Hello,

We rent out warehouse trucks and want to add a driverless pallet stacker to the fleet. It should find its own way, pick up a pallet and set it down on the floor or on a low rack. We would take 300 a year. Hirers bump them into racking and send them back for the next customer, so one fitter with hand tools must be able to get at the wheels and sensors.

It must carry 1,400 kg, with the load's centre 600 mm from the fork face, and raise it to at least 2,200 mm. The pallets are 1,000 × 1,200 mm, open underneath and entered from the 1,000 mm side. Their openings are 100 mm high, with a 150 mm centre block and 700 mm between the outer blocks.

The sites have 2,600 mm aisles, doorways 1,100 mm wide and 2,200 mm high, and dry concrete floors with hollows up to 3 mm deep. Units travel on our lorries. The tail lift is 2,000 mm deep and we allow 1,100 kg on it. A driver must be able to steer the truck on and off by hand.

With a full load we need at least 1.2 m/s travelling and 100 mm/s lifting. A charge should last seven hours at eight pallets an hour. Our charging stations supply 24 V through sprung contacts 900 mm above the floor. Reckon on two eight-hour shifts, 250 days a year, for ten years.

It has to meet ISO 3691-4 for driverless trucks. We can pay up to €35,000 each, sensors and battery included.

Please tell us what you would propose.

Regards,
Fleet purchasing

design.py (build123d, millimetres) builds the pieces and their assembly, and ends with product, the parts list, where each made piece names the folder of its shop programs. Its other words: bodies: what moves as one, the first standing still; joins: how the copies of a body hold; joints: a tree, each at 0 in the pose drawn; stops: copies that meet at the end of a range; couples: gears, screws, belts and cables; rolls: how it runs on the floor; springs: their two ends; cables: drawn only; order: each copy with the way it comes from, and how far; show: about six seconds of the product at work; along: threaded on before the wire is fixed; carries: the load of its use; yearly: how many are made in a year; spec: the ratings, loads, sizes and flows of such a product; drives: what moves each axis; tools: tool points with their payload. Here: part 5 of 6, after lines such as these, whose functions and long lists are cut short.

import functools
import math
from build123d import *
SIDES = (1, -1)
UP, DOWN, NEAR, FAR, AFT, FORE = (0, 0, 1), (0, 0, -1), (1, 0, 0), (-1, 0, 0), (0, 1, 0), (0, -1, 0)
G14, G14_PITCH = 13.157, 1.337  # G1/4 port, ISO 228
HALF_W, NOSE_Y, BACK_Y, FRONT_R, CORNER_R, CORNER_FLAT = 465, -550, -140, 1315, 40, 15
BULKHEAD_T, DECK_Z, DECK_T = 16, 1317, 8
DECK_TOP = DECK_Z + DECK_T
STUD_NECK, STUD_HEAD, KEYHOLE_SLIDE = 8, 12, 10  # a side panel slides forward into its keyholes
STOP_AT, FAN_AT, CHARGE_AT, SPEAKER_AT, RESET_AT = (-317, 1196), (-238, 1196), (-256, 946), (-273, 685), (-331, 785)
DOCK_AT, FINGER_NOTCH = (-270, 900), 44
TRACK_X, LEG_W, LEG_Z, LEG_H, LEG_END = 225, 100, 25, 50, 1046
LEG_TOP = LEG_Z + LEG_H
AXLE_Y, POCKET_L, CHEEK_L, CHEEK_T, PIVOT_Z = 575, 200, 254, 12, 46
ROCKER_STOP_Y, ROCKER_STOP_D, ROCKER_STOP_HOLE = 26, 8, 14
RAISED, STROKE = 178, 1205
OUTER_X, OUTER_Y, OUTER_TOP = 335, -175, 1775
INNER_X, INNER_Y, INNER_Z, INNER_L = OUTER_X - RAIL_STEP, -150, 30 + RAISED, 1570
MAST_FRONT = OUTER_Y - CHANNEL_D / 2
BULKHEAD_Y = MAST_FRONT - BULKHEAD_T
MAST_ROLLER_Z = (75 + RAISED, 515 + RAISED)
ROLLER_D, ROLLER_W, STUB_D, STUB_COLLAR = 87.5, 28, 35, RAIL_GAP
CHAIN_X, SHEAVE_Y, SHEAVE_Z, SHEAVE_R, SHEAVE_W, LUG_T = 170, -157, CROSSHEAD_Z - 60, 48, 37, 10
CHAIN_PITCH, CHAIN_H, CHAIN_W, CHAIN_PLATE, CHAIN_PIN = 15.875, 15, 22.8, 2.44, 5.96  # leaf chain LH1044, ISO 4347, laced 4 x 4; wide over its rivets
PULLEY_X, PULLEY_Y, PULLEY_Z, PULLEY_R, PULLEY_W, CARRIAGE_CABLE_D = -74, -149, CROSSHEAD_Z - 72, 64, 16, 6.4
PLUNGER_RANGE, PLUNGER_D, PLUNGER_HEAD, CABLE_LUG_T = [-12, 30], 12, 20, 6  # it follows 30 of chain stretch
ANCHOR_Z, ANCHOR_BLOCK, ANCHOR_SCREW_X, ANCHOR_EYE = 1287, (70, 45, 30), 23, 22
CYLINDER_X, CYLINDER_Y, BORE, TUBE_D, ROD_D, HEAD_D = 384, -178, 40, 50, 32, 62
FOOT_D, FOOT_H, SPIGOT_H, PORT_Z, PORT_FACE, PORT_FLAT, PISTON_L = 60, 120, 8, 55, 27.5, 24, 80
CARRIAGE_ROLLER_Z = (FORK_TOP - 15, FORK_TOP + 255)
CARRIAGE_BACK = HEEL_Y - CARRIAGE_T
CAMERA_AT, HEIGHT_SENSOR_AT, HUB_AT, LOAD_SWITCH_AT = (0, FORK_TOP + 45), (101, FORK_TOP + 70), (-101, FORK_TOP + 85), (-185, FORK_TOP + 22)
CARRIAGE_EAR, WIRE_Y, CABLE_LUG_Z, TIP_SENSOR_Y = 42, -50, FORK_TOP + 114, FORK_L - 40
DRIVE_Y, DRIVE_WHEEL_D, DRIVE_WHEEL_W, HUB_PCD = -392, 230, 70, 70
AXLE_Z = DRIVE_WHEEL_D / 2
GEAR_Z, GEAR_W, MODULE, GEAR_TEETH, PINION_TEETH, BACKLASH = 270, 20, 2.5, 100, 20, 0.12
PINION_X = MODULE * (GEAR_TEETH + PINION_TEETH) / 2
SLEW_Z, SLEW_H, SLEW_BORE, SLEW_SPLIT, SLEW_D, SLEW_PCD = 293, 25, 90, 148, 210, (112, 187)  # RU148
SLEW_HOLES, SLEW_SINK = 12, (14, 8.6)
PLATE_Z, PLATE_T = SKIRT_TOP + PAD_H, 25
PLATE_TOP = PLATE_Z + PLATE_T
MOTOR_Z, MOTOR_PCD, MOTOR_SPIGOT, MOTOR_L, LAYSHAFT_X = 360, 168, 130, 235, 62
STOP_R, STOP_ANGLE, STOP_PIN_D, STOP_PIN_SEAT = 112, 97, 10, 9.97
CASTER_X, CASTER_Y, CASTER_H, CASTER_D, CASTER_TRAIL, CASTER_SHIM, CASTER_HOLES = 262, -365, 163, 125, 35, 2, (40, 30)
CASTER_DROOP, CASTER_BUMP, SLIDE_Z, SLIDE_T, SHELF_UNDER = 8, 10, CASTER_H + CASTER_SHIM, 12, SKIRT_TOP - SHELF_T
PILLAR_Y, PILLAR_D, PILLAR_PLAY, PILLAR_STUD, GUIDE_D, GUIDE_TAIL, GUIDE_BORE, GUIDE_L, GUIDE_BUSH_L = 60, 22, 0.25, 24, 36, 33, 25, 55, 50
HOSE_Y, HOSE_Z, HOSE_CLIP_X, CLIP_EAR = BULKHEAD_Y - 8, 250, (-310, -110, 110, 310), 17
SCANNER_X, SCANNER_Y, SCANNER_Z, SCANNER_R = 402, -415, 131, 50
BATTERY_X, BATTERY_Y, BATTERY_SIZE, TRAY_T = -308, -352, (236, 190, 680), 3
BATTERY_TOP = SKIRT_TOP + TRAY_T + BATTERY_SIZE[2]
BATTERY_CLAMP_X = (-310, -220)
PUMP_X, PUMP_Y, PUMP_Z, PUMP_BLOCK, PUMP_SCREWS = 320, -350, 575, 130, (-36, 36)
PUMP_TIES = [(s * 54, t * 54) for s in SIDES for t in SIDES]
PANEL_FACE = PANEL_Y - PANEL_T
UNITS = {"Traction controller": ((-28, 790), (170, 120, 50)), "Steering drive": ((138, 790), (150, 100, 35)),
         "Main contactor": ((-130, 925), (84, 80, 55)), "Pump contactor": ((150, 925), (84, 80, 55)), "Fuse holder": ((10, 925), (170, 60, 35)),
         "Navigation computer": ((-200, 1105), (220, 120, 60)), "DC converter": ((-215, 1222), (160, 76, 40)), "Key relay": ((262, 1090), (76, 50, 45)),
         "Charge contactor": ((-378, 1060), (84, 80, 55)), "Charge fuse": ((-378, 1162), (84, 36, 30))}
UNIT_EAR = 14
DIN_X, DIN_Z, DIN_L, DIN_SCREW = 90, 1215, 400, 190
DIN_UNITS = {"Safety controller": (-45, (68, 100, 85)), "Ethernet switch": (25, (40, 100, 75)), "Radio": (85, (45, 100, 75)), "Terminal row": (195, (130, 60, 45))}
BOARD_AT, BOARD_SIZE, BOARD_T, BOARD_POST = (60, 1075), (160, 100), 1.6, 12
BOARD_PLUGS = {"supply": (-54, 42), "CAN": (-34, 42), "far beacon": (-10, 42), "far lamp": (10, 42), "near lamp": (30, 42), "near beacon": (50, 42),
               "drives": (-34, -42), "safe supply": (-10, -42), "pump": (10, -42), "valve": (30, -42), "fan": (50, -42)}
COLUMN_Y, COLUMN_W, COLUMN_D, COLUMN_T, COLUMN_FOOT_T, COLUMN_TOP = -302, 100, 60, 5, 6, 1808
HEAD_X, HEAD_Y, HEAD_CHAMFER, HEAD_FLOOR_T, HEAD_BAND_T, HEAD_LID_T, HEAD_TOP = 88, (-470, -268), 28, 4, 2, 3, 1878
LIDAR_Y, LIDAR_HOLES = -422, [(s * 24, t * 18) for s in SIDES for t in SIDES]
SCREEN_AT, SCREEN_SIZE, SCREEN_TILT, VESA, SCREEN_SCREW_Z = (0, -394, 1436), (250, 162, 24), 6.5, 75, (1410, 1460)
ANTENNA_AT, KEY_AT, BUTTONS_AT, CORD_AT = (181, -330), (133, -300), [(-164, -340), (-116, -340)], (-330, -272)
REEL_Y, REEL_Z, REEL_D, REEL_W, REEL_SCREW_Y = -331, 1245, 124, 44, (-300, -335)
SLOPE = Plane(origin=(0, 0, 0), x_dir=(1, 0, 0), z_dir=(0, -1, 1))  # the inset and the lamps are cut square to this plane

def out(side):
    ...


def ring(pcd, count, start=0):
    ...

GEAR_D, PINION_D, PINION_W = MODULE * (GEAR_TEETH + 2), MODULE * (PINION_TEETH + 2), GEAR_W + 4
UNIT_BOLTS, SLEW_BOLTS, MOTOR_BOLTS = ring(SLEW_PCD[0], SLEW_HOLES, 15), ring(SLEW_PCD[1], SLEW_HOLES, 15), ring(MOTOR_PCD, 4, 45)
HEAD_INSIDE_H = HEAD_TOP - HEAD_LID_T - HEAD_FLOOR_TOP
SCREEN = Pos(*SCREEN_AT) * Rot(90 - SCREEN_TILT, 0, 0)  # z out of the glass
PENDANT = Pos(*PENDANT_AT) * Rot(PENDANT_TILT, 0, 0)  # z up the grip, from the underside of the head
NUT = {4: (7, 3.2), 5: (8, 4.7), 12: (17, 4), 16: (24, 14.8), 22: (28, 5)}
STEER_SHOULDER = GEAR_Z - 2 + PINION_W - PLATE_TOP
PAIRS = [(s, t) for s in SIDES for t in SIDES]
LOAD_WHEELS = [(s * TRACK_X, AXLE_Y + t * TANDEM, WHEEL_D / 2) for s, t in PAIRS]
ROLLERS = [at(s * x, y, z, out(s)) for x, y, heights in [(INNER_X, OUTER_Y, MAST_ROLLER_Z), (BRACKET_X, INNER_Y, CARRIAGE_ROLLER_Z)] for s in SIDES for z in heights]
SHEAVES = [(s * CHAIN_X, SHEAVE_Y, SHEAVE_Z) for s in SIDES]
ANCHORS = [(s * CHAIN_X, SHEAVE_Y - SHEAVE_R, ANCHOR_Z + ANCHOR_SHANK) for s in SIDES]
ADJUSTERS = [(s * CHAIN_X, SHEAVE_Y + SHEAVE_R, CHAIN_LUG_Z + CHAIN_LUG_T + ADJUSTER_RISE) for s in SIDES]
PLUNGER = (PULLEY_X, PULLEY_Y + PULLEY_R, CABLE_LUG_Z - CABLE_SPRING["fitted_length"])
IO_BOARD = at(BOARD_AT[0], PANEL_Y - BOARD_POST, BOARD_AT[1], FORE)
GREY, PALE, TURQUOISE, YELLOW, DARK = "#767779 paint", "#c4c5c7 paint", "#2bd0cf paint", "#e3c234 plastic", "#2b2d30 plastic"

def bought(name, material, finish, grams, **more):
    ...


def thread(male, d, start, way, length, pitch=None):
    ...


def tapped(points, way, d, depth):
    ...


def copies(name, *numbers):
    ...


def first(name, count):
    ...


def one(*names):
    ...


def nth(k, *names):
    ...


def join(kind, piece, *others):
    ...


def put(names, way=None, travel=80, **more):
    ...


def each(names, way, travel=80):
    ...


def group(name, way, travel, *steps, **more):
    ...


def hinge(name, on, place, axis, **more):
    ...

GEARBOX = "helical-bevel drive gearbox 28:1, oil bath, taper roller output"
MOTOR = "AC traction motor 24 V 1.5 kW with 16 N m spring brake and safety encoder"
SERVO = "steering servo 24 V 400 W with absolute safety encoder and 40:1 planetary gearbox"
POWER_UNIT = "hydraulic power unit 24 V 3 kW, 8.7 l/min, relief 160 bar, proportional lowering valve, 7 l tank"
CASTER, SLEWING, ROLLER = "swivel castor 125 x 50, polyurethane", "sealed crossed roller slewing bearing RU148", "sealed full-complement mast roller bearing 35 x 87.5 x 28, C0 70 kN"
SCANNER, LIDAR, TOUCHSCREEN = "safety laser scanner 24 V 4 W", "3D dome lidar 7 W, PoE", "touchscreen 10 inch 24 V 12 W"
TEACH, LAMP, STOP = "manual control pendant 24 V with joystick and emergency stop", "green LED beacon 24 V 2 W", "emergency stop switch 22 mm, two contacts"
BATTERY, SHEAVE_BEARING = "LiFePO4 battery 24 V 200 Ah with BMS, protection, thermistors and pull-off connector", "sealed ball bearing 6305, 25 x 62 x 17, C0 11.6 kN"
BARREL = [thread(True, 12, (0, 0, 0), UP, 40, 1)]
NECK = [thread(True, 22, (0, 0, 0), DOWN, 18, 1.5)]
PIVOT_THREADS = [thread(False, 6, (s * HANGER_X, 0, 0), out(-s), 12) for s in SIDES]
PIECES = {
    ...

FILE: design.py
    "Head spacer": bought("hexagon spacer M4 x 63", "steel", "zinc steel", 20,
                          threads=[thread(True, 4, (0, 0, 0), DOWN, HEAD_FLOOR_T), thread(False, 4, (0, 0, HEAD_INSIDE_H), DOWN, 10)]),
    "Sensor nut": bought("lock nut M12 x 1", "brass", "nickel", 4, threads=[thread(False, 12, (0, 0, 0), UP, NUT[12][1], 1)]),
    "Neck nut": bought("panel nut M22 x 1.5", "brass", "nickel", 10, threads=[thread(False, 22, (0, 0, 0), UP, NUT[22][1], 1.5)]),
    "Roller inner": bought(ROLLER, "steel", "steel", 185), "Roller outer": bought(ROLLER, "steel", "steel", 870),
    "Piston seal": bought("polyurethane cup seal 34 x 40 x 6", "rubber NBR", "blue rubber", 3),
    "Guide band": bought("split guide band 37 x 40 x 25", "PTFE", "brown plastic", 12, flexible=True),
    "Wiper": bought("rod wiper seal 32 x 40 x 5", "rubber NBR", "black rubber", 3),
    "Burst valve": bought("hose burst valve elbow G1/4 with sealing ring", "steel", "zinc steel", 90, threads=[thread(True, G14, (0, 0, 0), DOWN, 12, G14_PITCH)]),
    "Caster plate": bought(CASTER, "steel", "zinc steel", 800), "Caster fork": bought(CASTER, "steel", "zinc steel", 900),
    "Caster wheel": bought(CASTER, "TPU", "#58595b plastic", 1600),
    "Slewing outer ring": bought(SLEWING, "steel", "steel", 3100),
    "Slewing inner ring": bought(SLEWING, "steel", "steel", 1800),
    "Gearbox": bought(GEARBOX, "cast iron", "black paint", 15500, threads=tapped([(x, y, GEAR_Z) for x, y in UNIT_BOLTS], DOWN, 8, 14)),
    "Input shaft": bought(GEARBOX, "steel", "steel", 350), "Layshaft": bought(GEARBOX, "steel", "steel", 980),
    "Output shaft": bought(GEARBOX, "steel", "steel", 2200, threads=tapped([(x, y, -5) for x, y in ring(HUB_PCD, 5)], UP, 10, 15)),
    "Drive wheel": bought("drive wheel 230 x 70, polyurethane on steel", "steel", "black paint", 4500),
    "Drive tyre": bought("drive wheel 230 x 70, polyurethane on steel", "TPU", "#d3a23c plastic", 1350),
    "Traction stator": bought(MOTOR, "steel", "black paint", 11000), "Traction rotor": bought(MOTOR, "steel", "steel", 7000),
    "Brake": bought(MOTOR, "steel", "zinc steel", 2900), "Brake disc": bought(MOTOR, "steel", "blackened steel", 250), "Traction encoder": bought(MOTOR, "aluminium", DARK, 150),
    "Steering reducer": bought(SERVO, "steel", "aluminium", 2200), "Steering shaft": bought(SERVO, "steel", "steel", 900,
            threads=tapped([(0, 0, STEER_SHOULDER - PINION_W + 0.5)], UP, 6, 16)),
    "Steering stator": bought(SERVO, "aluminium", "black paint", 1200), "Steering rotor": bought(SERVO, "steel", "steel", 450),
    "Pump manifold": bought(POWER_UNIT, "aluminium", "aluminium", 5500, threads=tapped([(-PUMP_BLOCK / 2, y, 35) for y in PUMP_SCREWS], NEAR, 10, 18)),
    "Pump motor": bought(POWER_UNIT, "steel", "black paint", 11500),
    "Oil tank": bought(POWER_UNIT, "HDPE", "white plastic", 7000, threads=tapped([(x, y, 0) for x, y in PUMP_TIES], DOWN, 6, 20)),  # its grams include the oil
    "Battery plug": bought(BATTERY, "PA6", "#c0281e plastic", 450),
    "Battery": bought(BATTERY, "steel", "#26354f paint", 65000,
                      threads=tapped([(x - BATTERY_X, BULKHEAD_Y - 40 - BATTERY_Y, BATTERY_SIZE[2]) for x in BATTERY_CLAMP_X], DOWN, 8, 14)),
    "Traction controller": bought("AC motor controller 24 V 200 A with precharge and safe torque off, CAN", "aluminium", DARK, 1500),
    "Steering drive": bought("servo drive 24 V 60 A peak with precharge and safe torque off, CAN", "aluminium", "aluminium", 600),
    "Main contactor": bought("contactor 24 V 400 A with mirror contact", "PA6", DARK, 650), "Pump contactor": bought("contactor 24 V 200 A", "PA6", DARK, 400),
    "Fuse holder": bought("fuse holder with fuses 355 A, 40 A and 15 A", "PA6", DARK, 380),
    "Charge contactor": bought("contactor 24 V 150 A, normally open, with mirror contact", "PA6", DARK, 400), "Charge fuse": bought("fuse holder with fuse 125 A", "PA6", DARK, 110),
    "Key relay": bought("power relay 24 V DC 40 A, in a socket with a 2 A fuse and a diode for its 0.1 A coil", "PA6", DARK, 120),
    "Navigation computer": bought("fanless computer 24 V 45 W", "aluminium", "aluminium", 2000),
    "DC converter": bought("isolated DC-DC converter 24 V to 24 V 240 W", "aluminium", "aluminium", 700),
    "DIN rail": bought("DIN rail 35 x 7.5", "steel", "zinc steel", 140),
    "Safety controller": bought("two-channel safety controller 24 V 6 W with instant and delayed outputs, speed monitor, brake output and safe Ethernet, rail clip", "PC", YELLOW, 400),
    "Ethernet switch": bought("Ethernet switch 24 V 5 W with eight PoE+ ports to IEEE 802.3at, rail clip", "aluminium", "#33506e paint", 350),
    "Radio": bought("Wi-Fi radio 24 V 6 W, rail clip", "aluminium", "grey paint", 400),
    "Terminal row": bought("fused terminal blocks 24 V, rail clip", "PA6", "grey plastic", 350),
    "Scanner": bought(SCANNER, "aluminium", "#8a8b8d paint", 550, threads=tapped([(-SCANNER_R, s * 18, 72) for s in SIDES], NEAR, 5, 10)),
    "Scanner window": bought(SCANNER, "PC", "#4b4c4e plastic", 120),
    "Lidar": bought(LIDAR, "aluminium", "#b9babc paint", 230, threads=tapped([(x, y, 0) for x, y in LIDAR_HOLES], UP, 3, 6)),
    "Lidar dome": bought(LIDAR, "PC", "#3f86b4 plastic", 35),
    "Spot": bought("blue LED warning spot 24 V 10 W", "aluminium", "#606163 paint", 600, threads=PIVOT_THREADS),
    "Obstacle sensor": bought("3D obstacle sensor 5 W, PoE", "aluminium", "#565c5c paint", 450, threads=PIVOT_THREADS),
    "Screen": bought(TOUCHSCREEN, "aluminium", GREY, 1100, threads=tapped([(s * VESA / 2, t * VESA / 2, -SCREEN_SIZE[2]) for s, t in PAIRS], UP, 4, 8)),
    "Screen glass": bought(TOUCHSCREEN, "glass", "#22304c plastic", 100),
    "Pendant": bought(TEACH, "ABS", YELLOW, 520), "Pendant face": bought(TEACH, "aluminium", "#b4b5b7 paint", 50), "Pendant stop": bought(TEACH, "PA6", "#e8202a plastic", 20),
    "Beacon": bought(LAMP, "ABS", "#8a8b8d plastic", 50, threads=NECK), "Beacon lens": bought(LAMP, "PC", "#7dfa14 plastic", 25),
    "Key switch": bought("key switch 22 mm", "zinc", "#8a8b8d paint", 60, threads=NECK), "Push button": bought("push button 22 mm", "PA6", "#8a8b8d plastic", 30, threads=NECK),
    "Antenna": bought("whip antenna 2.4 and 5 GHz", "ABS", "#58595b plastic", 30, threads=[thread(True, 10, (0, 0, 0), DOWN, 14)]),
    "Stop button": bought("mushroom head of an " + STOP, "PA6", "#e8202a plastic", 35, threads=NECK),
    "Stop collar": bought("yellow legend washer for 22 mm switches", "ABS", YELLOW, 12),
    "Stop contacts": bought("contact block of an " + STOP, "PA6", DARK, 45, threads=[thread(False, 22, (0, 0, 0), UP, 16, 1.5)]),
    "Fan": bought("fan 80 x 25 with finger guard, 24 V 2 W", "PBT-GF30", DARK, 90), "Speaker": bought("speaker 8 ohm 5 W", "steel", DARK, 160),
    "Charging inlet": bought("charging socket 24 V 100 A with pilot contact", "PA6", DARK, 280),
    "Dock contacts": bought("charging contact plate 24 V 100 A with pilot contact", "PA6", DARK, 600),
    "Cord reel": bought("spring cable reel with slip rings, 3 m", "PA6", DARK, 750, threads=tapped([(0, y, DECK_Z) for y in REEL_SCREW_Y], DOWN, 5, 12)),
    "Bumper": bought("rubber safety edge switch strip", "rubber EPDM", "#77787a rubber", 1300),
    "Pallet camera": bought("3D pallet camera 24 V 5 W", "aluminium", DARK, 250),
    "Height sensor": bought("draw-wire safety encoder 3 m, 24 V, CANopen Safety", "aluminium", "aluminium", 600),
    "Sensor hub": bought("PoE Ethernet gateway 3 W with safe inputs, CAN port, camera port and 24 V out", "PA6", DARK, 180),
    "Load switch": bought("photoelectric sensor M12 24 V", "brass", "nickel", 25, threads=BARREL),
    "Tip sensor": bought("photoelectric sensor M12 24 V", "brass", "nickel", 25, threads=BARREL),
    "Top switch": bought("magnetic proximity switch M12 24 V, 30 mm range flush in steel", "brass", "nickel", 25, threads=BARREL),
    "Switch magnet": bought("actuating magnet in a brass plug M12 x 1, thread lock", "brass", GREY, 16, threads=[thread(True, 12, (0, 0, 0), DOWN, 20, 1)]),
    "Low switch": bought("magnetic safety switch M12 24 V, 30 mm range flush in steel", "brass", "nickel", 25, threads=BARREL),
    "Steering switch": bought("inductive proximity switch M12 24 V", "brass", "nickel", 25, threads=BARREL),
}

BODIES = {
    "frame": [],
    "inner mast": one("Inner channel", "Far inner channel", "Foot tie", "Crosshead", "Pulley lug", "Pulley screw")
    + [c for name in ("Switch magnet", "Lifting eye", "Piston", "Piston seal", "Guide band", "Piston rod", "Sheave pin", "Sheave circlip", "Sheave spacer") for c in first(name, 2)]
    + [c for name in ("Crosshead haunch", "Sheave pin shim", "Ball washer", "Ball seat", "Thrust washer", "Rod keeper", "Rod screw") for c in first(name, 2)]
    + [c for name in ("Sheave lug", "Sheave bearing inner", "Sheave shim", "Mast stub", "Roller inner", "Roller circlip", "Pad shim", "Side pad") for c in first(name, 4)],
    "forks": one("Carriage plate", "Carriage bracket", "Far carriage bracket", "Cable lug", "Cable spring", "Pallet camera", "Height sensor", "Sensor hub", "Load switch")
    + first("Fork bar", 4) + first("Fork doubler", 4) + first("Heel cheek", 4) + first("Roller stub", 4) + first("Carriage screw", 6) + copies("Sensor nut", 5)
    + [c for name in ("Chain lug", "Fork deck", "Fork conduit", "Fork nose", "Tip tab", "Tip sensor", "Sensor nut") for c in first(name, 2)]
    + [c for name in ("Roller inner", "Roller circlip", "Pad shim", "Side pad") for c in copies(name, 5, 6, 7, 8)]
    + first("Chain adjuster", 2) + first("Adjuster nut", 6) + copies("Chain end", 3, 4) + copies("Anchor pin", 3, 4) + copies("Anchor clip", 3, 4),
    "steering": one("Gearbox", "Ring gear", "Gear stop pin", "Slewing inner ring", "Motor adapter", "Traction stator", "Brake", "Traction encoder")
    + first("Gearbox screw", SLEW_HOLES) + first("Motor screw", 4),
    "traction": one("Output shaft", "Drive wheel", "Drive tyre") + first("Wheel bolt", 5),
    "layshaft": one("Layshaft"),
    "traction rotor": one("Traction rotor", "Brake disc", "Input shaft"),
    "steering pinion": one("Steering shaft", "Pinion", "Pinion key", "Pinion washer", "Pinion screw"),
    "steering rotor": one("Steering rotor"),
    "cable pulley": one("Cable pulley"),
    "cable plunger": one("Cable plunger", "Plunger circlip", "Carriage gland"),
    **{f"sheave {k}": [f"Sheave-{k}", *copies("Sheave bearing outer", 2 * k - 1, 2 * k)] for k in (1, 2)},
    **{f"roller {k}": [f"Roller outer-{k}"] for k in range(1, 9)},
    **{f"rocker {k}": copies("Rocker plate", 2 * k - 1, 2 * k) + copies("Wheel axle", 2 * k - 1, 2 * k)
       + [c for name in ("Wheel bearing inner", "Wheel shim") for c in copies(name, *range(4 * k - 3, 4 * k + 1))] for k in (1, 2)},
    **{f"load wheel {k}": nth(k, "Wheel hub", "Wheel tyre") + copies("Wheel bearing outer", 2 * k - 1, 2 * k) for k in range(1, 5)},
    **{f"caster slide {k}": nth(k, "Caster slide", "Caster shim", "Caster plate") + copies("Caster guide", 2 * k - 1, 2 * k) + copies("Guide bush", 2 * k - 1, 2 * k)
       + copies("Caster screw", *range(4 * k - 3, 4 * k + 1)) for k in (1, 2)},
    **{f"caster {k}": [f"Caster fork-{k}"] for k in (1, 2)},
    **{f"caster wheel {k}": [f"Caster wheel-{k}"] for k in (1, 2)},
}

# Welds are MIG fillets; the legs' roots, the cheeks, the fork heels and the roller stubs are welded in the bevels that are drawn.
# A fork deck is welded through to the carriage plate, sealed from below, and capped with an 8 mm fillet whose toes are ground. The stubs are pressed home before they are welded.
STUBS, BRACKETS, INNER_RAILS = first("Mast stub", 4) + first("Roller stub", 4), one("Carriage bracket", "Far carriage bracket"), one("Inner channel", "Far inner channel")
JOINS = [
    *join("weld", "Base beam-1", *first("Leg", 2), *first("Outer channel", 2), *first("Mast gusset", 2), *first("Beam knee", 2), "Bulkhead-1"),
    *join("weld", "Bulkhead-1", *first("Outer channel", 2), *one("Shelf", "Deck", "Pump bracket")),
    *join("weld", "Shelf-1", *first("Pocket hanger", 2), *first("Drive pad", 2), *first("Post foot", 2), *copies("Skirt lug", 1, 4)),
    *join("weld", "Skirt-1", "Bumper rail-1"), *join("weld", "Near wing-1", *copies("Skirt lug", 2, 3)), *join("weld", "Far wing-1", *copies("Skirt lug", 5, 6)),
    *join("weld", "Top tie-1", *first("Outer channel", 2), "Tie box-1", "Switch tab-1"), *join("weld", "Tie box-1", "Tie cap-1", *first("Tie pad", 2)),
    *join("weld", "Outer channel-1", "Near wing-1"), *join("weld", "Outer channel-2", "Far wing-1", "Holder pad-1"),
    *join("weld", "Column-1", "Column foot-1", "Head floor-1"), *join("weld", "Head floor-1", *first("Sensor cheek", 2)), *join("weld", "Head band-1", "Head back-1", "Head lid-1"),
    *join("weld", "Foot tie-1", *one("Inner channel", "Far inner channel")),
    *join("weld", "Crosshead-1", *one("Inner channel", "Far inner channel", "Pulley lug"), *first("Crosshead haunch", 2), *first("Lifting eye", 2), *first("Sheave lug", 4)),
    *join("weld", "Carriage plate-1", *BRACKETS, *first("Heel cheek", 4), *first("Chain lug", 2), *first("Fork deck", 2), *first("Fork bar", 4), *first("Fork doubler", 4), "Cable lug-1"),
    *(row for k in (1, 2) for row in [
        *join("weld", f"Leg-{k}", *copies("Leg cheek", 2 * k - 1, 2 * k)), *join("weld", f"Leg toe-{k}", *copies("Leg cheek", 2 * k - 1, 2 * k)),
        *join("weld", f"Outer channel-{k}", *nth(k, "Mast gusset", "Cylinder saddle", "Shoe block")), *join("weld", f"Post foot-{k}", f"Side post-{k}"),
        *join("weld", f"Mast gusset-{k}", f"Beam knee-{k}"), *join("weld", f"Cylinder tube-{k}", *nth(k, "Cylinder foot", "Cylinder collar")),
        *join("weld", BRACKETS[k - 1], f"Chain lug-{k}", *copies("Roller stub", 2 * k - 1, 2 * k)), *join("press", BRACKETS[k - 1], *copies("Roller stub", 2 * k - 1, 2 * k)),
        *join("weld", INNER_RAILS[k - 1], f"Crosshead haunch-{k}", *copies("Mast stub", 2 * k - 1, 2 * k)), *join("press", INNER_RAILS[k - 1], *copies("Mast stub", 2 * k - 1, 2 * k)),
        *join("weld", f"Fork deck-{k}", *copies("Fork bar", 2 * k - 1, 2 * k), *copies("Heel cheek", 2 * k - 1, 2 * k), *nth(k, "Fork conduit", "Fork nose", "Tip tab")),
        *join("weld", f"Pocket hanger-{k}", f"Scanner pocket-{k}"), *join("weld", f"Caster slide-{k}", *copies("Caster guide", 2 * k - 1, 2 * k)),
        *join("press", f"Gland-{k}", *nth(k, "Rod bush", "Wiper")), *join("glue", "Crosshead-1", f"Thrust washer-{k}"), *join("snap", f"Piston-{k}", f"Piston seal-{k}"),
        *join("snap", f"Pivot pin-{k}", f"Pivot circlip-{k}"), *join("snap", f"Sheave pin-{k}", f"Sheave circlip-{k}"),
        *join("press", f"Sheave-{k}", *copies("Sheave bearing outer", 2 * k - 1, 2 * k)),
        *(row for plate in copies("Rocker plate", 2 * k - 1, 2 * k) for row in join("press", plate, *copies("Wheel axle", 2 * k - 1, 2 * k)))]),
    *(row for k in range(1, 5) for row in [
        *join("overmould", f"Wheel tyre-{k}", f"Wheel hub-{k}"), *join("press", f"Wheel hub-{k}", *copies("Wheel bearing outer", 2 * k - 1, 2 * k)),
        *join("press", f"Wheel axle-{k}", *copies("Wheel bearing inner", 2 * k - 1, 2 * k)), *join("snap", f"Anchor pin-{k}", f"Anchor clip-{k}"),
        *join("weld", f"Fork bar-{k}", *nth(k, "Fork doubler", "Heel cheek")), *join("press", f"Caster guide-{k}", f"Guide bush-{k}"), *join("linked", f"Chain end-{k}", f"Anchor pin-{k}")]),
    *(row for k, stub in enumerate(STUBS, 1) for row in join("press", stub, *nth(k, "Roller inner", "Side pad"))),
    *join("press", "Drive plate-1", *first("Steering stop", 2)), *join("press", "Ring gear-1", "Gear stop pin-1"),
    *join("press", "Traction rotor-1", "Input shaft-1"),
    *join("snap", "Cable plunger-1", "Plunger circlip-1"), *join("press", "Electrical panel-1", *first("Board standoff", 4)),
    *join("press", "Near side panel-1", *first("Panel stud", 2), *first("Wing stud", 2), *first("Fan stud", 2), *first("Speaker stud", 2)),
    *join("press", "Far side panel-1", *copies("Panel stud", 3, 4), *copies("Wing stud", 3, 4)),
    *join("clamp", "DIN rail-1", *one(*DIN_UNITS)),
    *join("glue", "Front cover-1", *one("Near lens", "Far lens", "Near cover lug", "Far cover lug", "Near cover foot", "Far cover foot")),
    *join("glue", "Top inset-1", "Inset tab-1"), *join("glue", "Bumper-1", "Bumper rail-1"), *join("glue", "Round cover-1", *first("Cover magnet", 3)),
    *join("magnet", "Near side panel-1", *first("Cover magnet", 3)),
    *join("rests", "Pendant-1", "Pendant holder-1"), *join("weld", "Shelf-1", "Battery tray-1"),
]

LIFT_RANGE = [-RAISED, STROKE - RAISED]
ROCKER_SWING = round(math.degrees((ROCKER_STOP_HOLE - ROCKER_STOP_D) / 2 / ROCKER_STOP_Y), 1)
JOINTS = [
    hinge("steering", "frame", (0, DRIVE_Y, SLEW_Z + SLEW_H / 2), UP, range=[-90, 90]),
    hinge("traction", "steering", (0, DRIVE_Y, AXLE_Z), NEAR),
    {"name": "inner mast", "type": "slide", "on": "frame", "moves": "inner mast", "at": [0, OUTER_Y, MAST_ROLLER_Z[1]], "axis": list(UP), "range": LIFT_RANGE},
    {"name": "forks", "type": "slide", "on": "inner mast", "moves": "forks", "at": [0, INNER_Y, CARRIAGE_ROLLER_Z[1]], "axis": list(UP), "range": LIFT_RANGE},
    hinge("layshaft", "steering", (LAYSHAFT_X, DRIVE_Y, 200), UP),
    hinge("traction rotor", "steering", (0, DRIVE_Y, MOTOR_Z), UP),
    hinge("steering pinion", "frame", (PINION_X, DRIVE_Y, PLATE_Z), UP),
    hinge("steering rotor", "frame", (PINION_X, DRIVE_Y, PLATE_TOP + 100), UP),
    hinge("cable pulley", "inner mast", (PULLEY_X, PULLEY_Y, PULLEY_Z), NEAR),
    {"name": "cable plunger", "type": "slide", "on": "forks", "moves": "cable plunger", "at": [*PLUNGER[:2], CABLE_LUG_Z], "axis": list(UP), "range": PLUNGER_RANGE, "holds_by": "load"},
    *(hinge(f"sheave {k}", "inner mast", p, NEAR) for k, p in enumerate(SHEAVES, 1)),
    *(hinge(f"roller {k}", "inner mast" if k < 5 else "forks", (place * Pos(0, 0, STUB_COLLAR + ROLLER_W / 2)).position, NEAR) for k, place in enumerate(ROLLERS, 1)),
    *(hinge(f"rocker {k}", "frame", (s * TRACK_X, AXLE_Y, PIVOT_Z), NEAR, range=[-ROCKER_SWING, ROCKER_SWING], holds_by="load") for k, s in enumerate(SIDES, 1)),
    *(hinge(f"load wheel {k}", f"rocker {(k + 1) // 2}", p, NEAR) for k, p in enumerate(LOAD_WHEELS, 1)),
    *({"name": f"caster slide {k}", "type": "slide", "on": "frame", "moves": f"caster slide {k}", "at": [s * CASTER_X, CASTER_Y, SLIDE_Z + GUIDE_L / 2], "axis": list(UP),
       "range": [-CASTER_DROOP, CASTER_BUMP], "holds_by": "load"} for k, s in enumerate(SIDES, 1)),
    *(hinge(f"caster {k}", f"caster slide {k}", (s * CASTER_X, CASTER_Y, CASTER_H - 20), UP) for k, s in enumerate(SIDES, 1)),
    *(hinge(f"caster wheel {k}", f"caster {k}", (s * CASTER_X, CASTER_Y + CASTER_TRAIL, CASTER_D / 2), NEAR) for k, s in enumerate(SIDES, 1)),
]

COUPLES = [
    {"follows": "forks", "drive": "inner mast", "ratio": 1, "cable": True},
    {"follows": "layshaft", "drive": "traction", "ratio": 7, "between": ["Layshaft-1", "Output shaft-1"], "unit": True},
    {"follows": "traction rotor", "drive": "layshaft", "ratio": -4, "between": ["Input shaft-1", "Layshaft-1"], "unit": True},
    {"follows": "steering pinion", "drive": "steering", "ratio": -GEAR_TEETH / PINION_TEETH, "between": ["Pinion-1", "Ring gear-1"]},
    {"follows": "steering rotor", "drive": "steering pinion", "ratio": 40, "between": ["Steering rotor-1", "Steering shaft-1"], "unit": True},
]


def bearing_steps(name, k, way):
    return put([f"{name} inner-{k}", f"{name} outer-{k}"], way, 40)


def roller_steps(numbers):
    return [step for k in numbers for way in [out(1 if (k - 1) % 4 < 2 else -1)]
            for step in (bearing_steps("Roller", k, way), put(f"Roller circlip-{k}", way, 20), put(f"Pad shim-{k}", way, 20), put(f"Side pad-{k}", way, 20))]


def rocker_steps(k, side):
    wheels, plates = (2 * k - 1, 2 * k), copies("Rocker plate", 2 * k - 1, 2 * k)
    steps = [put(plates[1])]
    for w in wheels:
        steps += group(f"load wheel {w}", NEAR, 30, put(f"Wheel hub-{w}"), put(f"Wheel tyre-{w}", NEAR), bearing_steps("Wheel bearing", 2 * w, FAR), put(f"Wheel axle-{w}", NEAR),
                       bearing_steps("Wheel bearing", 2 * w - 1, NEAR), put(f"Wheel shim-{2 * w - 1}", NEAR, 20), put(f"Wheel shim-{2 * w}", FAR, 20))
    return [*group(f"rocker {k}", DOWN, 90, *steps, put(plates[0], NEAR, 20)), put(f"Pivot pin-{k}", out(side), 120), put(f"Pivot shim-{k}", out(-side), 20),
            put(f"Pivot circlip-{k}", out(-side), 20), put(copies("Pivot set screw", *wheels), UP, 30),
            put(f"Rocker stop-{2 * k - 1}", NEAR, 30), put(f"Rocker stop-{2 * k}", FAR, 30)]


def caster_steps(k):
    pair, screws = (2 * k - 1, 2 * k), range(4 * k - 3, 4 * k + 1)
    return [put(copies("Caster pillar", *pair), DOWN, 40),
            *group(f"caster {k}", DOWN, 125, put(f"Caster slide-{k}"), put(copies("Caster guide", *pair), UP, 20), put(copies("Guide bush", *pair), UP, 60),
                   put(copies("Caster spring", *pair), UP, 60), put(f"Caster shim-{k}", DOWN, 20), put(nth(k, "Caster plate", "Caster fork", "Caster wheel"), DOWN, 20),
                   put(copies("Caster screw", *screws), DOWN, 30)),
            put(copies("Pillar washer", *pair), DOWN, 20), put(copies("Pillar screw", *pair), DOWN, 25)]


def cylinder_steps(k, *bleed_way):
    ram = group(f"ram {k}", UP, 1300, put(f"Piston-{k}"), put(f"Piston seal-{k}", DOWN, 30), put(f"Guide band-{k}", UP, 70), put(f"Piston rod-{k}", UP))
    gland = group(f"gland {k}", UP, 320, put(f"Gland-{k}"), put(f"Rod bush-{k}", UP, 45), put(f"Wiper-{k}", UP, 15))
    return [*group(f"cylinder {k}", UP, 1900, put(f"Cylinder tube-{k}"), put(f"Cylinder foot-{k}", DOWN), put(f"Cylinder collar-{k}", UP), *ram, *gland), put(f"Foot screw-{k}", DOWN),
            put(f"Bleed valve-{k}", path=[[8.5, -8.5, 0], *bleed_way]), put(f"Breather-{k}", AFT, 15),
            put(f"Burst valve-{k}", path=[[0, -28.5, 0], [0, 0, -42], [0, -38, 0], [0, 0, -130]]), put(f"Ball washer-{k}", UP, 20), put(f"Ball seat-{k}", UP, 20)]


def sheave_steps(k, side):
    inside = [put(f"Sheave-{k}"), bearing_steps("Sheave bearing", 2 * k, FAR), put(f"Sheave spacer-{k}", NEAR, 30), bearing_steps("Sheave bearing", 2 * k - 1, NEAR),
              put(f"Sheave shim-{2 * k - 1}", NEAR, 20), put(f"Sheave shim-{2 * k}", FAR, 20)]
    return [*group(f"sheave {k}", DOWN, 100, *inside), put(f"Sheave pin-{k}", out(-side), 68), put(f"Sheave pin shim-{k}", out(side), 12), put(f"Sheave circlip-{k}", out(side), 12)]


def anchor_steps(*numbers):
    """1 and 2 on the outer mast, 3 and 4 on the carriage."""
    steps = []
    for k in numbers:
        if k < 3:
            steps += group(f"anchor {k}", UP, 40, put(f"Chain anchor-{k}"), put(f"Anchor nut-{k}", DOWN, 55))
        else:
            steps += [*group(f"adjuster {k - 2}", UP, 80, put(f"Chain adjuster-{k - 2}"), put(f"Adjuster nut-{k + 2}", DOWN, 80)),
                      put(f"Adjuster nut-{k - 2}", DOWN, 55), put(f"Adjuster nut-{k}", DOWN, 40)]
        steps += [put(f"Chain end-{k}", UP, 25), put(f"Anchor pin-{k}", out(-1 if k % 2 else 1), 35), put(f"Anchor clip-{k}", AFT, 12)]
    return steps


def side_panel_steps(k, side, name, charger, *fittings):
    studs, screws = copies("Panel stud", 2 * k - 1, 2 * k) + copies("Wing stud", 2 * k - 1, 2 * k), range(4 * k - 3, 4 * k + 1)
    return [*group(name.lower(), None, 0, put(f"{name}-1"), put(studs, out(-side), 20), put(f"Stop collar-{k}", out(side), 20),
                   put(f"Stop button-{k}", out(side), 30), put(f"Stop contacts-{k}", out(-side), 30), *fittings,
                   put(f"{charger}-1", out(side), 60), put(copies("Inlet screw", *screws), out(side), 15), put(copies("Inlet nut", *screws), out(-side), 15),
                   path=[[0, KEYHOLE_SLIDE, 0], [side * 120, 0, 0]]),
            put(f"Side screw-{k}", out(side), 20)]


def both_sides(name, travel=80):
    return [put(f"{name}-{k}", out(s), travel) for k, s in enumerate(SIDES, 1)]


SLOPE_IN = tuple(-SLOPE.z_dir)
SCREEN_BACK = tuple(-Plane(SCREEN).z_dir)
ORDER = [
    # the welded chassis with the outer mast
    put("Base beam-1"), put(first("Leg", 2), AFT), put(first("Leg cheek", 4), UP), put(first("Leg toe", 2), AFT), put(first("Outer channel", 2), FORE, 160),
    put(first("Mast gusset", 2), UP), put(first("Beam knee", 2), UP), put("Bulkhead-1", FORE), put("Top tie-1", FORE), put("Tie box-1", FORE), put("Tie cap-1", UP),
    put(first("Tie pad", 2), FORE), *both_sides("Cylinder saddle"), put(first("Shoe block", 2), AFT, 40), put(one("Holder pad", "Switch tab"), FORE), put("Near wing-1", NEAR, 140), put("Far wing-1", FAR, 140), put("Shelf-1", FORE),
    put(first("Drive pad", 2), UP), put("Pump bracket-1", FORE),
    put(first("Pocket hanger", 2), DOWN), *both_sides("Scanner pocket", 260), put(copies("Skirt lug", 1, 4), UP, 30), put(copies("Skirt lug", 2, 3, 5, 6), FORE, 40),
    put(first("Post foot", 2), UP), put(first("Side post", 2), UP), put("Deck-1", FORE, 200), put("Battery tray-1", UP),
    # wheels, scanners and drive
    *rocker_steps(1, 1), *rocker_steps(2, -1), put(first("Hose clip", 4), FORE, 30), put(first("Clip screw", 4), FORE, 20),
    *(step for k, s in enumerate(SIDES, 1) for step in group(f"scanner {k}", out(s), 160, put(nth(k, "Scanner", "Scanner window")), put(f"Scanner bracket-{k}", out(-s)),
                                                             put(copies("Scanner screw", 2 * k - 1, 2 * k), out(-s), 20))),
    put(first("Bracket screw", 4), DOWN, 30),
    *caster_steps(1), *caster_steps(2),
    *group("drive module", UP, 340,
           put(one("Gearbox", "Input shaft", "Layshaft", "Output shaft")), put(one("Drive wheel", "Drive tyre"), FAR, 160), put(first("Wheel bolt", 5), FAR, 40),
           put("Ring gear-1", UP), put("Gear stop pin-1", UP, 40),
           *group("drive plate", UP, 80, put("Drive plate-1"), put(one("Slewing inner ring", "Slewing outer ring"), DOWN, 30), put(first("Slewing screw", SLEW_HOLES), DOWN, 50),
                  put(first("Steering stop", 2), DOWN, 40), put("Steering switch-1", UP, 50), put("Sensor nut-3", UP, 30),
                  put(one("Steering reducer", "Steering shaft", "Steering stator", "Steering rotor"), UP, 90), put(first("Reducer screw", 4), UP, 40),
                  put("Pinion key-1", (math.cos(math.pi / PINION_TEETH), math.sin(math.pi / PINION_TEETH), 0), 15), put("Pinion-1", DOWN, 40),
                  put("Pinion washer-1", DOWN, 20), put("Pinion screw-1", DOWN, 30)),
           put("Motor adapter-1", UP), put(first("Gearbox screw", SLEW_HOLES), UP, 110),
           put(one("Traction stator", "Traction rotor", "Brake", "Brake disc", "Traction encoder"), UP), put(first("Motor screw", 4), UP, 30)),
    put(first("Drive plate screw", 4), UP, 60),
    # cylinders, then the inner mast with the carriage in it
    *cylinder_steps(1), *cylinder_steps(2, [0, -65, 0], [0, 0, -180]), *both_sides("Cylinder cap"),
    put(copies("Cap screw", 1, 2), NEAR, 40), put(copies("Cap screw", 3, 4), FAR, 40), put("Wire eye-1", UP, 30),
    *group("mast", UP, 1700,
           put("Crosshead-1"), put(one("Inner channel", "Far inner channel"), DOWN), put("Foot tie-1", FORE), put(first("Crosshead haunch", 2), AFT), put(first("Lifting eye", 2), UP),
           put(first("Sheave lug", 4) + one("Pulley lug"), DOWN), put(copies("Mast stub", 1, 2), NEAR, 30), put(copies("Mast stub", 3, 4), FAR, 30),
           put(first("Thrust washer", 2), DOWN, 20), put(first("Switch magnet", 2), FORE, 30), *roller_steps(range(1, 5)), *sheave_steps(1, 1), *sheave_steps(2, -1),
           put("Cable pulley-1", DOWN, 140), put("Pulley screw-1", FAR, 32),
           *group("carriage", DOWN, 600,
                  put("Carriage plate-1"), put(BRACKETS, FORE), put(first("Chain lug", 2), UP), put("Cable lug-1", FORE), put(first("Fork bar", 4), AFT),
                  put(first("Fork doubler", 4), DOWN), put(first("Fork conduit", 2), UP), put(first("Fork deck", 2), UP),
                  put(first("Heel cheek", 4), AFT), put(first("Fork nose", 2), DOWN), put(first("Tip tab", 2), DOWN), put(copies("Roller stub", 1, 2), NEAR, 30),
                  put(copies("Roller stub", 3, 4), FAR, 30),
                  *roller_steps(range(5, 9)), put(first("Tip sensor", 2), FORE, 50), put(first("Sensor nut", 2), FORE, 25),
                  put(one("Pallet camera", "Height sensor", "Sensor hub"), FORE, 40), put("Load switch-1", FORE, 35), put("Sensor nut-5", FORE, 25),
                  put(first("Carriage screw", 6), FORE, 20), *anchor_steps(3, 4),
                  *group("plunger", DOWN, 40, put("Cable plunger-1"), put("Carriage gland-1", DOWN, 15), put("Cable spring-1", UP, 85)), put("Plunger circlip-1", UP, 15))),
    put(first("Guide shoe", 2), AFT, 30), put(first("Shoe shim", 2), AFT, 35), put(copies("Shoe screw", 1, 2), NEAR, 45), put(copies("Shoe screw", 3, 4), FAR, 45),
    put(first("Rod keeper", 2), UP, 70), put(first("Rod screw", 2), UP, 90), put(first("Anchor block", 2), AFT), put(first("Anchor screw", 4), FORE, 50), *anchor_steps(1, 2),
    put(one("Top switch", "Low switch", "Bulkhead gland"), FORE, 40), put(copies("Sensor nut", 4, 6), FORE, 35),
    put("Pendant holder-1", FORE), put(first("Holder screw", 2), FORE, 15),
    # pump, battery and panel
    *group("power unit", FORE, 260, put("Pump manifold-1"), put("Pump motor-1", UP), put("Oil tank-1", DOWN), put(first("Pump tie screw", 4), UP, 110)),
    put(first("Pump screw", 2), FAR, 35),
    put(one("Battery", "Battery plug"), path=[[0, 0, 35], [0, -300, 0]]), put("Battery clamp-1", UP, 40),
    put(copies("Battery screw", 1, 2), UP, 30), put(copies("Battery screw", 3, 4), FORE, 30),
    put(first("Panel spacer", 6), FORE, 20),
    *group("panel", FORE, 300, put("Electrical panel-1"), put(first("Board standoff", 4), AFT, 20), put("Panel grommet-1", FORE, 10), put(one(*UNITS), FORE),
           *group("rail", FORE, 40, put("DIN rail-1"), *each(one(*DIN_UNITS), NEAR, 400)), put(first("Unit screw", 2 * len(UNITS)), FORE, 20), put("IO board-1", FORE, 30),
           put(first("Board screw", 4), FORE, 20), put(first("Cleat spacer", 2), FORE, 20), put("Lead cleat-1", FORE, 20), put(first("Cleat screw", 2), FORE, 25)),
    put(first("Panel screw", 6), FORE, 20), put("Cord reel-1", FORE, 140), put(first("Reel screw", 2), UP, 20),
    # column, lamps and controls
    *group("column", FORE, 200, put("Column foot-1"), put("Column-1", UP), put("Head floor-1", UP), put(first("Sensor cheek", 2), DOWN),
           put(first("Column grommet", 2), FORE, 10), put(first("Head spacer", 4), UP, 20),
           *group("hood", UP, 80, put("Head lid-1"), put("Head band-1", DOWN), put("Head back-1", AFT), put("Lid grommet-1", UP, 10), put(one("Lidar", "Lidar dome"), UP),
                  put(first("Lidar screw", 4), DOWN, 20)),
           put(first("Lid screw", 4), UP, 20)),
    put(first("Column screw", 4), UP, 30), put("Column clamp-1", path=[[0, 0, -90], [0, -80, 0]]), put(first("Clamp screw", 4), FORE, 20),
    put("Obstacle sensor-1", DOWN, 100), put("Spot-1", FORE, 100),
    put(copies("Hanger screw", 1, 3), NEAR, 20), put(copies("Hanger screw", 2, 4), FAR, 20),
    *(step for k in (1, 2) for step in group(f"beacon arm {k}", FORE, 100, put(f"Beacon arm-{k}"), put(nth(k, "Beacon", "Beacon lens"), UP, 30), put(f"Neck nut-{k}", DOWN, 22))),
    put(first("Arm screw", 4), FORE, 20), put(["Key switch-1", *first("Push button", 2), "Antenna-1", "Cord guide-1"], UP, 30), put(copies("Neck nut", 3, 4, 5), DOWN, 18),
    *group("screen", FORE, 120, put(one("Screen", "Screen glass")), put("Screen bracket-1", SCREEN_BACK, 30), put(first("VESA screw", 4), SCREEN_BACK, 20)),
    put(copies("Screen screw", 1, 2), NEAR, 20), put(copies("Screen screw", 3, 4), FAR, 20),

    # covers
    *group("skirt", FORE, 400, put("Skirt-1"), put("Bumper rail-1", FORE, 400)), put(copies("Skirt screw", 1, 2, 3), NEAR, 25), put(copies("Skirt screw", 4, 5, 6), FAR, 25),
    *side_panel_steps(1, 1, "Near side panel", "Charging inlet", put(first("Fan stud", 2) + first("Speaker stud", 2), NEAR, 40), put(one("Fan", "Speaker"), FAR, 40),
                      put(first("Fan nut", 4), FAR, 15)),
    *side_panel_steps(2, -1, "Far side panel", "Dock contacts"),
    *group("round cover", NEAR, 30, put("Round cover-1"), put(first("Cover magnet", 3), FAR, 10)), put(first("Cover peg", 2), UP, 20),
    *group("cover", None, 0, put("Front cover-1"), put(one("Near lens", "Far lens"), SLOPE_IN, 30), put(first("Lamp board", 2), SLOPE_IN, 20), put(first("Lamp screw", 4), SLOPE_IN, 15),
           put(one("Near cover lug", "Far cover lug"), DOWN, 40), put(one("Near cover foot", "Far cover foot"), AFT, 40), path=[[0, 0, 8], [0, -450, 0]]),
    put(first("Lug washer", 2), UP, 30), put(first("Lug screw", 2), UP, 30),
    *group("inset", None, 0, put("Top inset-1"), put("Inset tab-1", AFT, 30), path=[[0, 0, 16], [0, -30, 6], [0, -300, 0]]), put(first("Inset screw", 2), UP, 25),
    put(one("Pendant", "Pendant face", "Pendant stop"), tuple(Plane(PENDANT).z_dir), 210), put("Bumper-1", FORE, 450),
]


def lead(d, *corners, finish="black rubber", on="frame"):
    """A cable in straight runs, its corners rounded to three diameters. A corner may name the body that it is fast to."""
    points, through = [Vector(c[:3]) for c in corners], []
    ways = [(b - a).normalized() for a, b in zip(points, points[1:])]
    for k, (point, corner) in enumerate(zip(points, corners)):
        before, after = ways[max(k - 1, 0)], ways[min(k, len(ways) - 1)]
        reach = 3.1 * d * (after - before).length / (after + before).length
        for p, way in [(point - before * reach, before), (point + after * reach, after)]:
            if not through or (p - Vector(through[-1][1])).length > 2:
                through.append([corner[3] if len(corner) > 3 else on, [round(v, 1) for v in p], [round(v, 3) for v in way]])
    return {"d": d, "finish": finish, "through": through}


def over_sheave(d, wheel, radius, finish, before, after):
    """A chain or cable that rises from the frame, turns over a wheel of the inner mast and hangs down to the carriage."""
    x, y, z = wheel
    rising, hanging = lead(d, *before)["through"], lead(d, *after, on="forks")["through"]
    turn = [["inner mast", [x, y - radius, z], UP], ["inner mast", [x, y, z + radius], AFT], ["inner mast", [x, y + radius, z], DOWN]]
    return {"d": d, "finish": finish, "through": rising + turn + hanging}


def stud(name, k, count):
    (x, z), (wide, _, deep) = UNITS[name]
    return x + (wide - 2 * UNIT_EAR) * ((k + 0.5) / count - 0.5), PANEL_FACE - deep - 10, z


def socket(name, side, across=0, out_by=20):
    """A place on the top (1) or the underside (-1) of a unit on the panel or the rail."""
    (x, z), size = UNITS[name] if name in UNITS else ((DIN_UNITS[name][0], DIN_Z), DIN_UNITS[name][1])
    return x + across, PANEL_FACE - out_by, z + side * size[1] / 2


def plug(name):
    return tuple((IO_BOARD * Pos(*BOARD_PLUGS[name], BOARD_T + 7)).position)


def into(z, end):
    """From the height z straight up or down to an end."""
    return [(*end[:2], z), end]


def level(z, a, b):
    return [*into(z, a)[::-1], *into(z, b)]


def ahead(y, a, b):
    """From a straight out to y, across, and straight back into b."""
    return [a, (a[0], y, a[2]), (b[0], y, b[2]), b]


def to_plug(name, y):
    x, _, z = plug(name)
    return [(x, y, z), plug(name)]


def from_column(x, y, start, z):
    return [start, (*start[:2], z), (x, COLUMN_Y + y, z)]


RED, BLUE, BLACK_LEAD, PALE_LEAD = "red rubber", "blue rubber", "black rubber", "#767779 rubber"
LANE_X, LANE_Y = OUTER_X + 8, MAST_FRONT - 5  # leads rise beside the bulkhead
CELL_PLUS, CELL_MINUS, CHARGE_SOCKET = [(BATTERY_X + x, BATTERY_Y + y, BATTERY_TOP + z) for x, y, z in [(70, -10, 30), (70, -50, 30), (-45, -45, 14)]]
PLUG_SIDE, CHAIN_START = BATTERY_TOP + 15, ANCHOR_EYE + 2 * CHAIN_PITCH
B_PLUS, B_MINUS, *PHASES = [stud("Traction controller", k, 5) for k in range(5)]
FUSES = [stud("Fuse holder", k, 6) for k in range(6)]  # in pairs: 355 A, 15 A, 40 A
(MAIN_OUT, MAIN_IN), (PUMP_IN, PUMP_OUT) = [[stud(name, k, 2) for k in range(2)] for name in ("Main contactor", "Pump contactor")]
(DOCK_IN, DOCK_OUT), (CHARGE_OUT, CHARGE_IN), (RELAY_IN, RELAY_OUT) = [[stud(name, k, 2) for k in range(2)] for name in ("Charge contactor", "Charge fuse", "Key relay")]
DOCK_LEAD_X, DOCK_TOP, RELAY_Y = 14 - HALF_W, DOCK_AT[1] + 30, RELAY_OUT[1] + 3
PUMP_PLUS, PUMP_MINUS = [(PUMP_X - s * 25, PUMP_Y, PUMP_Z + 298) for s in SIDES]
NECK_Z, LUG_Y, STEER_TOP = DECK_TOP - 18, MAIN_OUT[1] + 3, PLATE_TOP + 181
HUB_FACE, HUB_UNDER, HUB_Y = CARRIAGE_BACK - 28, HUB_AT[1] - 20, CARRIAGE_BACK - 14
VALVE_Y, VALVE_TOP = CYLINDER_Y - PORT_FACE - 20, LEG_TOP + PORT_Z + 26

# Supply rails
#   24 V power, battery 200 Ah, pull-off connector, 355 A fuse, 400 A main contactor (50 mm2 so far): traction controller (200 A peak, 35 mm2), pump motor through its own
#     contactor (150 A, 35 mm2), steering drive (20 A, 50 A peak, 40 A fuse, 6 mm2).
#   24 V charge (100 A, 35 mm2), into the battery's own protected socket through a 125 A fuse: from the inlet, and from the dock's plus bar through the charge contactor.
#     Its coil lies between the dock's pilot and minus bar, so only a station that touches both closes it, key on or off; at all other times the bars are dead.
#   24 V key (11 A), 15 A fuse, key relay: logic and precharge of both drives, so that the main contactor closes on charged capacitors; and the isolated converter.
#     The key switch carries only the relay's coil (0.1 A, 2 A fuse).
#   24 V control, converter (10 A), terminal row: computer, safety controller, Ethernet switch (with 25 W for its PoE ports), radio, IO board with all lamps, scanners.
#   24 V safe (1.3 A), through two undelayed contacts of the safety controller: only the IO board's outputs for pump contactor and lowering valve.
# Drivers and inputs
#   traction controller: motor U V W, and the encoder's first channel. Steering drive: servo with its encoder, and the centre switch.
#   IO board, on CAN with both drives: pump contactor, lowering valve, shoulder lamps, beacons, fan. Computer: screen, spot, speaker, battery CAN.
#     On the board, supply (JST VH), safety loop (Micro-Fit), pump contactor (MC 3.81) and lowering valve (MSTB 5.08) each have a plug that fits nowhere else.
#   Ethernet switch, by PoE: lidar, obstacle sensor, and over the carriage cable the gateway. That feeds and reads camera, height sensor (CAN), load switch and tip sensors,
#     and sends height and tips to the safety controller as safe telegrams.
#   safety controller, in: stop buttons, pendant, push buttons, bumper, scanners, top and low switch, the inlet's pilot, wheel speed, steering angle, the mirror contacts of main and charge contactor.
#     It picks the scanner fields by speed and angle, holds 0.3 m/s with the forks first or over 500 high, and bars travel while a charger is on or the charge contactor sticks.
#     Out, at once (stop category 0): the safe rail. Pump contactor and lowering valve drop within 0.1 s of a trip, in which the forks run 12 and the crosshead 6.
#     Out, after a braking ramp of 0.5 s (stop category 1): torque off at both drives, the brake's coil and the main contactor, each by itself.
CABLES = [
    *(over_sheave(11, (x, SHEAVE_Y, SHEAVE_Z), SHEAVE_R, "blackened steel", [(x, y0, z0 + CHAIN_START), (x, y0, z0 + 80)], [(x, y1, z1 + 80), (x, y1, z1 + CHAIN_START)])
      for (middle, y0, z0), (_, y1, z1) in zip(ANCHORS, ADJUSTERS) for x in (middle - 4.5, middle + 4.5)),
    # compact 1/4 inch wire-braid hoses, 225 bar, from the manifold to the cylinders
    lead(13, (PUMP_X + 79, PUMP_Y + 40, PUMP_Z + 35), (442, PUMP_Y + 40, PUMP_Z + 35), (442, -270, 480), (CYLINDER_X, VALVE_Y, 400), (CYLINDER_X, VALVE_Y, VALVE_TOP)),
    lead(13, (PUMP_X + 79, PUMP_Y + 10, PUMP_Z + 35), (442, PUMP_Y + 10, PUMP_Z + 35), (442, PUMP_Y + 10, 460), (440, -238, 350), (440, -238, HOSE_Z), (370, HOSE_Y, HOSE_Z),
         (-352, HOSE_Y, HOSE_Z), (-CYLINDER_X, VALVE_Y, 215), (-CYLINDER_X, VALVE_Y, VALVE_TOP)),
    # power
    lead(12, *level(1045, CELL_PLUS, (FUSES[0][0], CELL_PLUS[1], FUSES[0][2])), FUSES[0], finish=RED),
    lead(12, *ahead(-385, FUSES[1], MAIN_IN), finish=RED),
    lead(10, *ahead(-368, MAIN_OUT, B_PLUS), finish=RED),
    lead(10, *level(1045, CELL_MINUS, (B_MINUS[0], -372, B_MINUS[2])), B_MINUS),
    lead(10, *level(985, (MAIN_OUT[0], LUG_Y, MAIN_OUT[2] + 6), (PUMP_IN[0], LUG_Y, PUMP_IN[2] + 6)), finish=RED),
    lead(10, (PUMP_OUT[0] + 6, LUG_Y, PUMP_OUT[2]), (*PUMP_PLUS[:2], PUMP_OUT[2]), PUMP_PLUS, finish=RED),
    lead(10, PUMP_MINUS, (*PUMP_MINUS[:2], PLUG_SIDE), (230, -430, PLUG_SIDE), (-150, -430, PLUG_SIDE), (CELL_MINUS[0] + 25, CELL_MINUS[1], PLUG_SIDE)),
    # fine-stranded motor leads cross the steering axis, and swing in a loop of 300 between there and their cleat
    *(lead(10, (x, DRIVE_Y + 79, MOTOR_Z + 215), (x, DRIVE_Y + 79, 690), (x, DRIVE_Y + 12, 690), (end[0], -495, 690, "frame"), (end[0], -495, end[2], "frame"), (*end, "frame"),
           on="steering", finish="#e0701c rubber") for x, end in zip((-24, 0, 24), PHASES)),
    # charging
    *(lead(10, (HALF_W - 45, CHARGE_AT[0] + side, CHARGE_AT[1]), (372 - side, CHARGE_AT[0] + side, CHARGE_AT[1]), (372 - side, y, CHARGE_AT[1]), (372 - side, y, 1062),
           (end[0][0], y, 1062), *end, finish=finish) for side, finish in [(6, RED), (-6, BLACK_LEAD)] for y in [CHARGE_SOCKET[1] + side]
      for end in [[(CHARGE_IN[0], y, CHARGE_IN[2]), CHARGE_IN] if side > 0 else [(CHARGE_SOCKET[0], y, CHARGE_SOCKET[2])]]),
    lead(10, (DOCK_LEAD_X, DOCK_AT[0] + 16, DOCK_TOP), (DOCK_LEAD_X, DOCK_AT[0] + 16, 990), (-440, LUG_Y - 3, DOCK_IN[2]), (DOCK_IN[0] - 6, LUG_Y - 3, DOCK_IN[2]), finish=RED),
    lead(10, (DOCK_LEAD_X, DOCK_AT[0] - 16, DOCK_TOP), (DOCK_LEAD_X, DOCK_AT[0] - 16, 975), (-436, -345, 1030), *into(1030, (-408, *CHARGE_SOCKET[1:]))),
    lead(10, (DOCK_OUT[0], LUG_Y - 3, DOCK_OUT[2] + 6), (DOCK_OUT[0], LUG_Y - 3, 1105), (CHARGE_IN[0], CHARGE_IN[1] + 3, CHARGE_IN[2] - 6), finish=RED),
    lead(10, CHARGE_OUT, *into(CHARGE_OUT[2], (CHARGE_OUT[0], *CHARGE_SOCKET[1:])), finish=RED),
    lead(5, (DOCK_LEAD_X + 8, DOCK_AT[0], DOCK_TOP + 5), (DOCK_LEAD_X + 8, DOCK_AT[0], 996), *into(996, socket("Charge contactor", -1, -10, 20))),  # pilot and minus bar to the coil
    lead(6, (PUMP_IN[0] - 6, LUG_Y, PUMP_IN[2]), (FUSES[5][0], LUG_Y - 5, FUSES[5][2]), FUSES[5], finish=RED),
    lead(6, *level(874, (FUSES[4][0], FUSES[4][1] + 4, FUSES[4][2] - 6), socket("Steering drive", 1, -2)), finish=RED),
    lead(6, (B_MINUS[0], B_MINUS[1] + 5, B_MINUS[2] - 6), (B_MINUS[0], B_MINUS[1] + 5, 712), (-30, PANEL_FACE - 16, 712), *into(712, socket("Steering drive", -1, -50, 16))),
    lead(10, (PINION_X, DRIVE_Y + 40, STEER_TOP), (PINION_X, PANEL_FACE - 20, STEER_TOP), socket("Steering drive", -1, PINION_X - 138), finish="#e0701c rubber"),
    *(lead(6, (s * 29, DRIVE_Y, MOTOR_Z + 297), (s * 52, DRIVE_Y, MOTOR_Z + 297), (s * 52, DRIVE_Y, 706),
           *((*p, "frame") for p in [(x, -480, 740), (x, -480, z), *into(z, end)]), on="steering")
      for s, x, z, end in [(1, 80, 880, socket("Traction controller", 1, 30)), (-1, -130, 1085, socket("Safety controller", -1, -16, 84))]),
    lead(4, (-STOP_R - 2, DRIVE_Y, PLATE_Z + 47), (-STOP_R - 2, DRIVE_Y, 420), (-STOP_R - 2, PANEL_FACE - 20, 420), (118, PANEL_FACE - 20, 420), socket("Steering drive", -1, -20)),
    # control supply
    lead(4, *((x + s * 6, y + 4, z) for s, (x, y, z) in zip(SIDES, FUSES[1:3])), finish=RED),
    lead(4, FUSES[3], (FUSES[3][0], -345, FUSES[3][2]), (118, -345, 1000), (RELAY_IN[0], -340, RELAY_IN[2]), RELAY_IN, finish=RED),
    lead(4, (RELAY_OUT[0], RELAY_Y, RELAY_OUT[2] + 6), (RELAY_OUT[0], RELAY_Y, 1288), (200, -280, 1288), (-170, -280, 1288), socket("DC converter", 1, 45, 16), finish=RED),
    lead(4, (RELAY_OUT[0], RELAY_Y, RELAY_OUT[2] - 6), (RELAY_OUT[0], RELAY_Y, 1015), (215, -312, 960), (215, -312, 864), *into(864, socket("Steering drive", 1, 10, 26)), finish=RED),
    *(lead(3, *level(1294, socket("Key relay", 1, 12, 30 + 4 * s), (KEY_AT[0], KEY_AT[1] - 4 * s, NECK_Z)), finish=RED) for s in SIDES),
    lead(3, socket("Key relay", -1, -16, 16), (246, PANEL_FACE - 16, 990), (205, PANEL_FACE - 16, 960), (205, PANEL_FACE - 16, 860), *into(860, socket("Steering drive", 1, 40, 16))),  # the coil's minus
    lead(4, *level(864, socket("Steering drive", 1, -48, 22), socket("Traction controller", 1, 46, 30)), finish=RED),
    lead(4, (CELL_MINUS[0] - 25, CELL_MINUS[1], PLUG_SIDE), (-296, CELL_MINUS[1], PLUG_SIDE), (-296, -372, PLUG_SIDE), (-296, -372, 1285), *into(1285, socket("DC converter", 1, -50))),
    lead(6, *into(1284, socket("DC converter", 1, 20, 30))[::-1], (-195, -372, 1284), (170, -372, 1284), *into(1284, socket("Terminal row", 1, -25, 30))),
    *(lead(5, *level(z, socket("Terminal row", -1, across, out_by), socket(name, -1, there, out_by))) for name, across, there, out_by, z in
      [("Radio", -55, 0, 14, 1146), ("Ethernet switch", -45, 0, 24, 1146), ("Safety controller", -35, 20, 34, 1146)]),
    lead(6, *level(1008, socket("Terminal row", -1, 20, 12), socket("Navigation computer", -1, 85, 12))),
    lead(5, *into(1152, socket("Terminal row", -1, -20, 44))[::-1], (plug("supply")[0], -320, 1152), *to_plug("supply", -320)),
    lead(5, *into(plug("safe supply")[2], socket("Safety controller", -1, 20, 60))[::-1], *to_plug("safe supply", PANEL_FACE - 60)),
    lead(4, *level(1025, socket("Main contactor", 1, 0, 30), socket("Safety controller", -1, -24, 30))),
    lead(4, socket("Pump contactor", 1, 0, 42), (150, PANEL_FACE - 42, 998), (plug("pump")[0], PANEL_FACE - 42, 998), *to_plug("pump", PANEL_FACE - 42)),
    lead(5, (PUMP_X + 20, PUMP_Y - 90, PUMP_Z + 54), (PUMP_X + 20, PUMP_Y - 90, plug("valve")[2]), *to_plug("valve", -360)),
    # data
    lead(5, *level(1014, (CHARGE_SOCKET[0] - 18, *CHARGE_SOCKET[1:]), socket("Navigation computer", -1, -50, 45)), finish=BLUE),
    lead(5, *ahead(-345, (-110, PANEL_FACE - 60, 1095), plug("CAN")), finish=BLUE),
    lead(5, plug("drives"), (plug("drives")[0], -310, plug("drives")[2]), (88, -310, 972), (88, -310, 868), *into(868, socket("Traction controller", 1, 60, 40)), finish=BLUE),
    lead(5, *level(872, socket("Traction controller", 1, 55, 10), socket("Steering drive", 1, -35, 10)), finish=BLUE),
    lead(5, *ahead(-375, (-112, PANEL_FACE - 60, 1150), (15, PANEL_FACE - 79, 1190)), finish=BLUE),
    lead(5, *ahead(-372, (30, PANEL_FACE - 79, 1230), (85, PANEL_FACE - 79, 1230)), finish=BLUE),
    lead(5, *ahead(-378, (-45, PANEL_FACE - 89, 1212), (20, PANEL_FACE - 79, 1212)), finish=BLUE),
    lead(3, *level(1284, (*ANTENNA_AT, DECK_TOP - 14), socket("Radio", 1, 10, 64))),
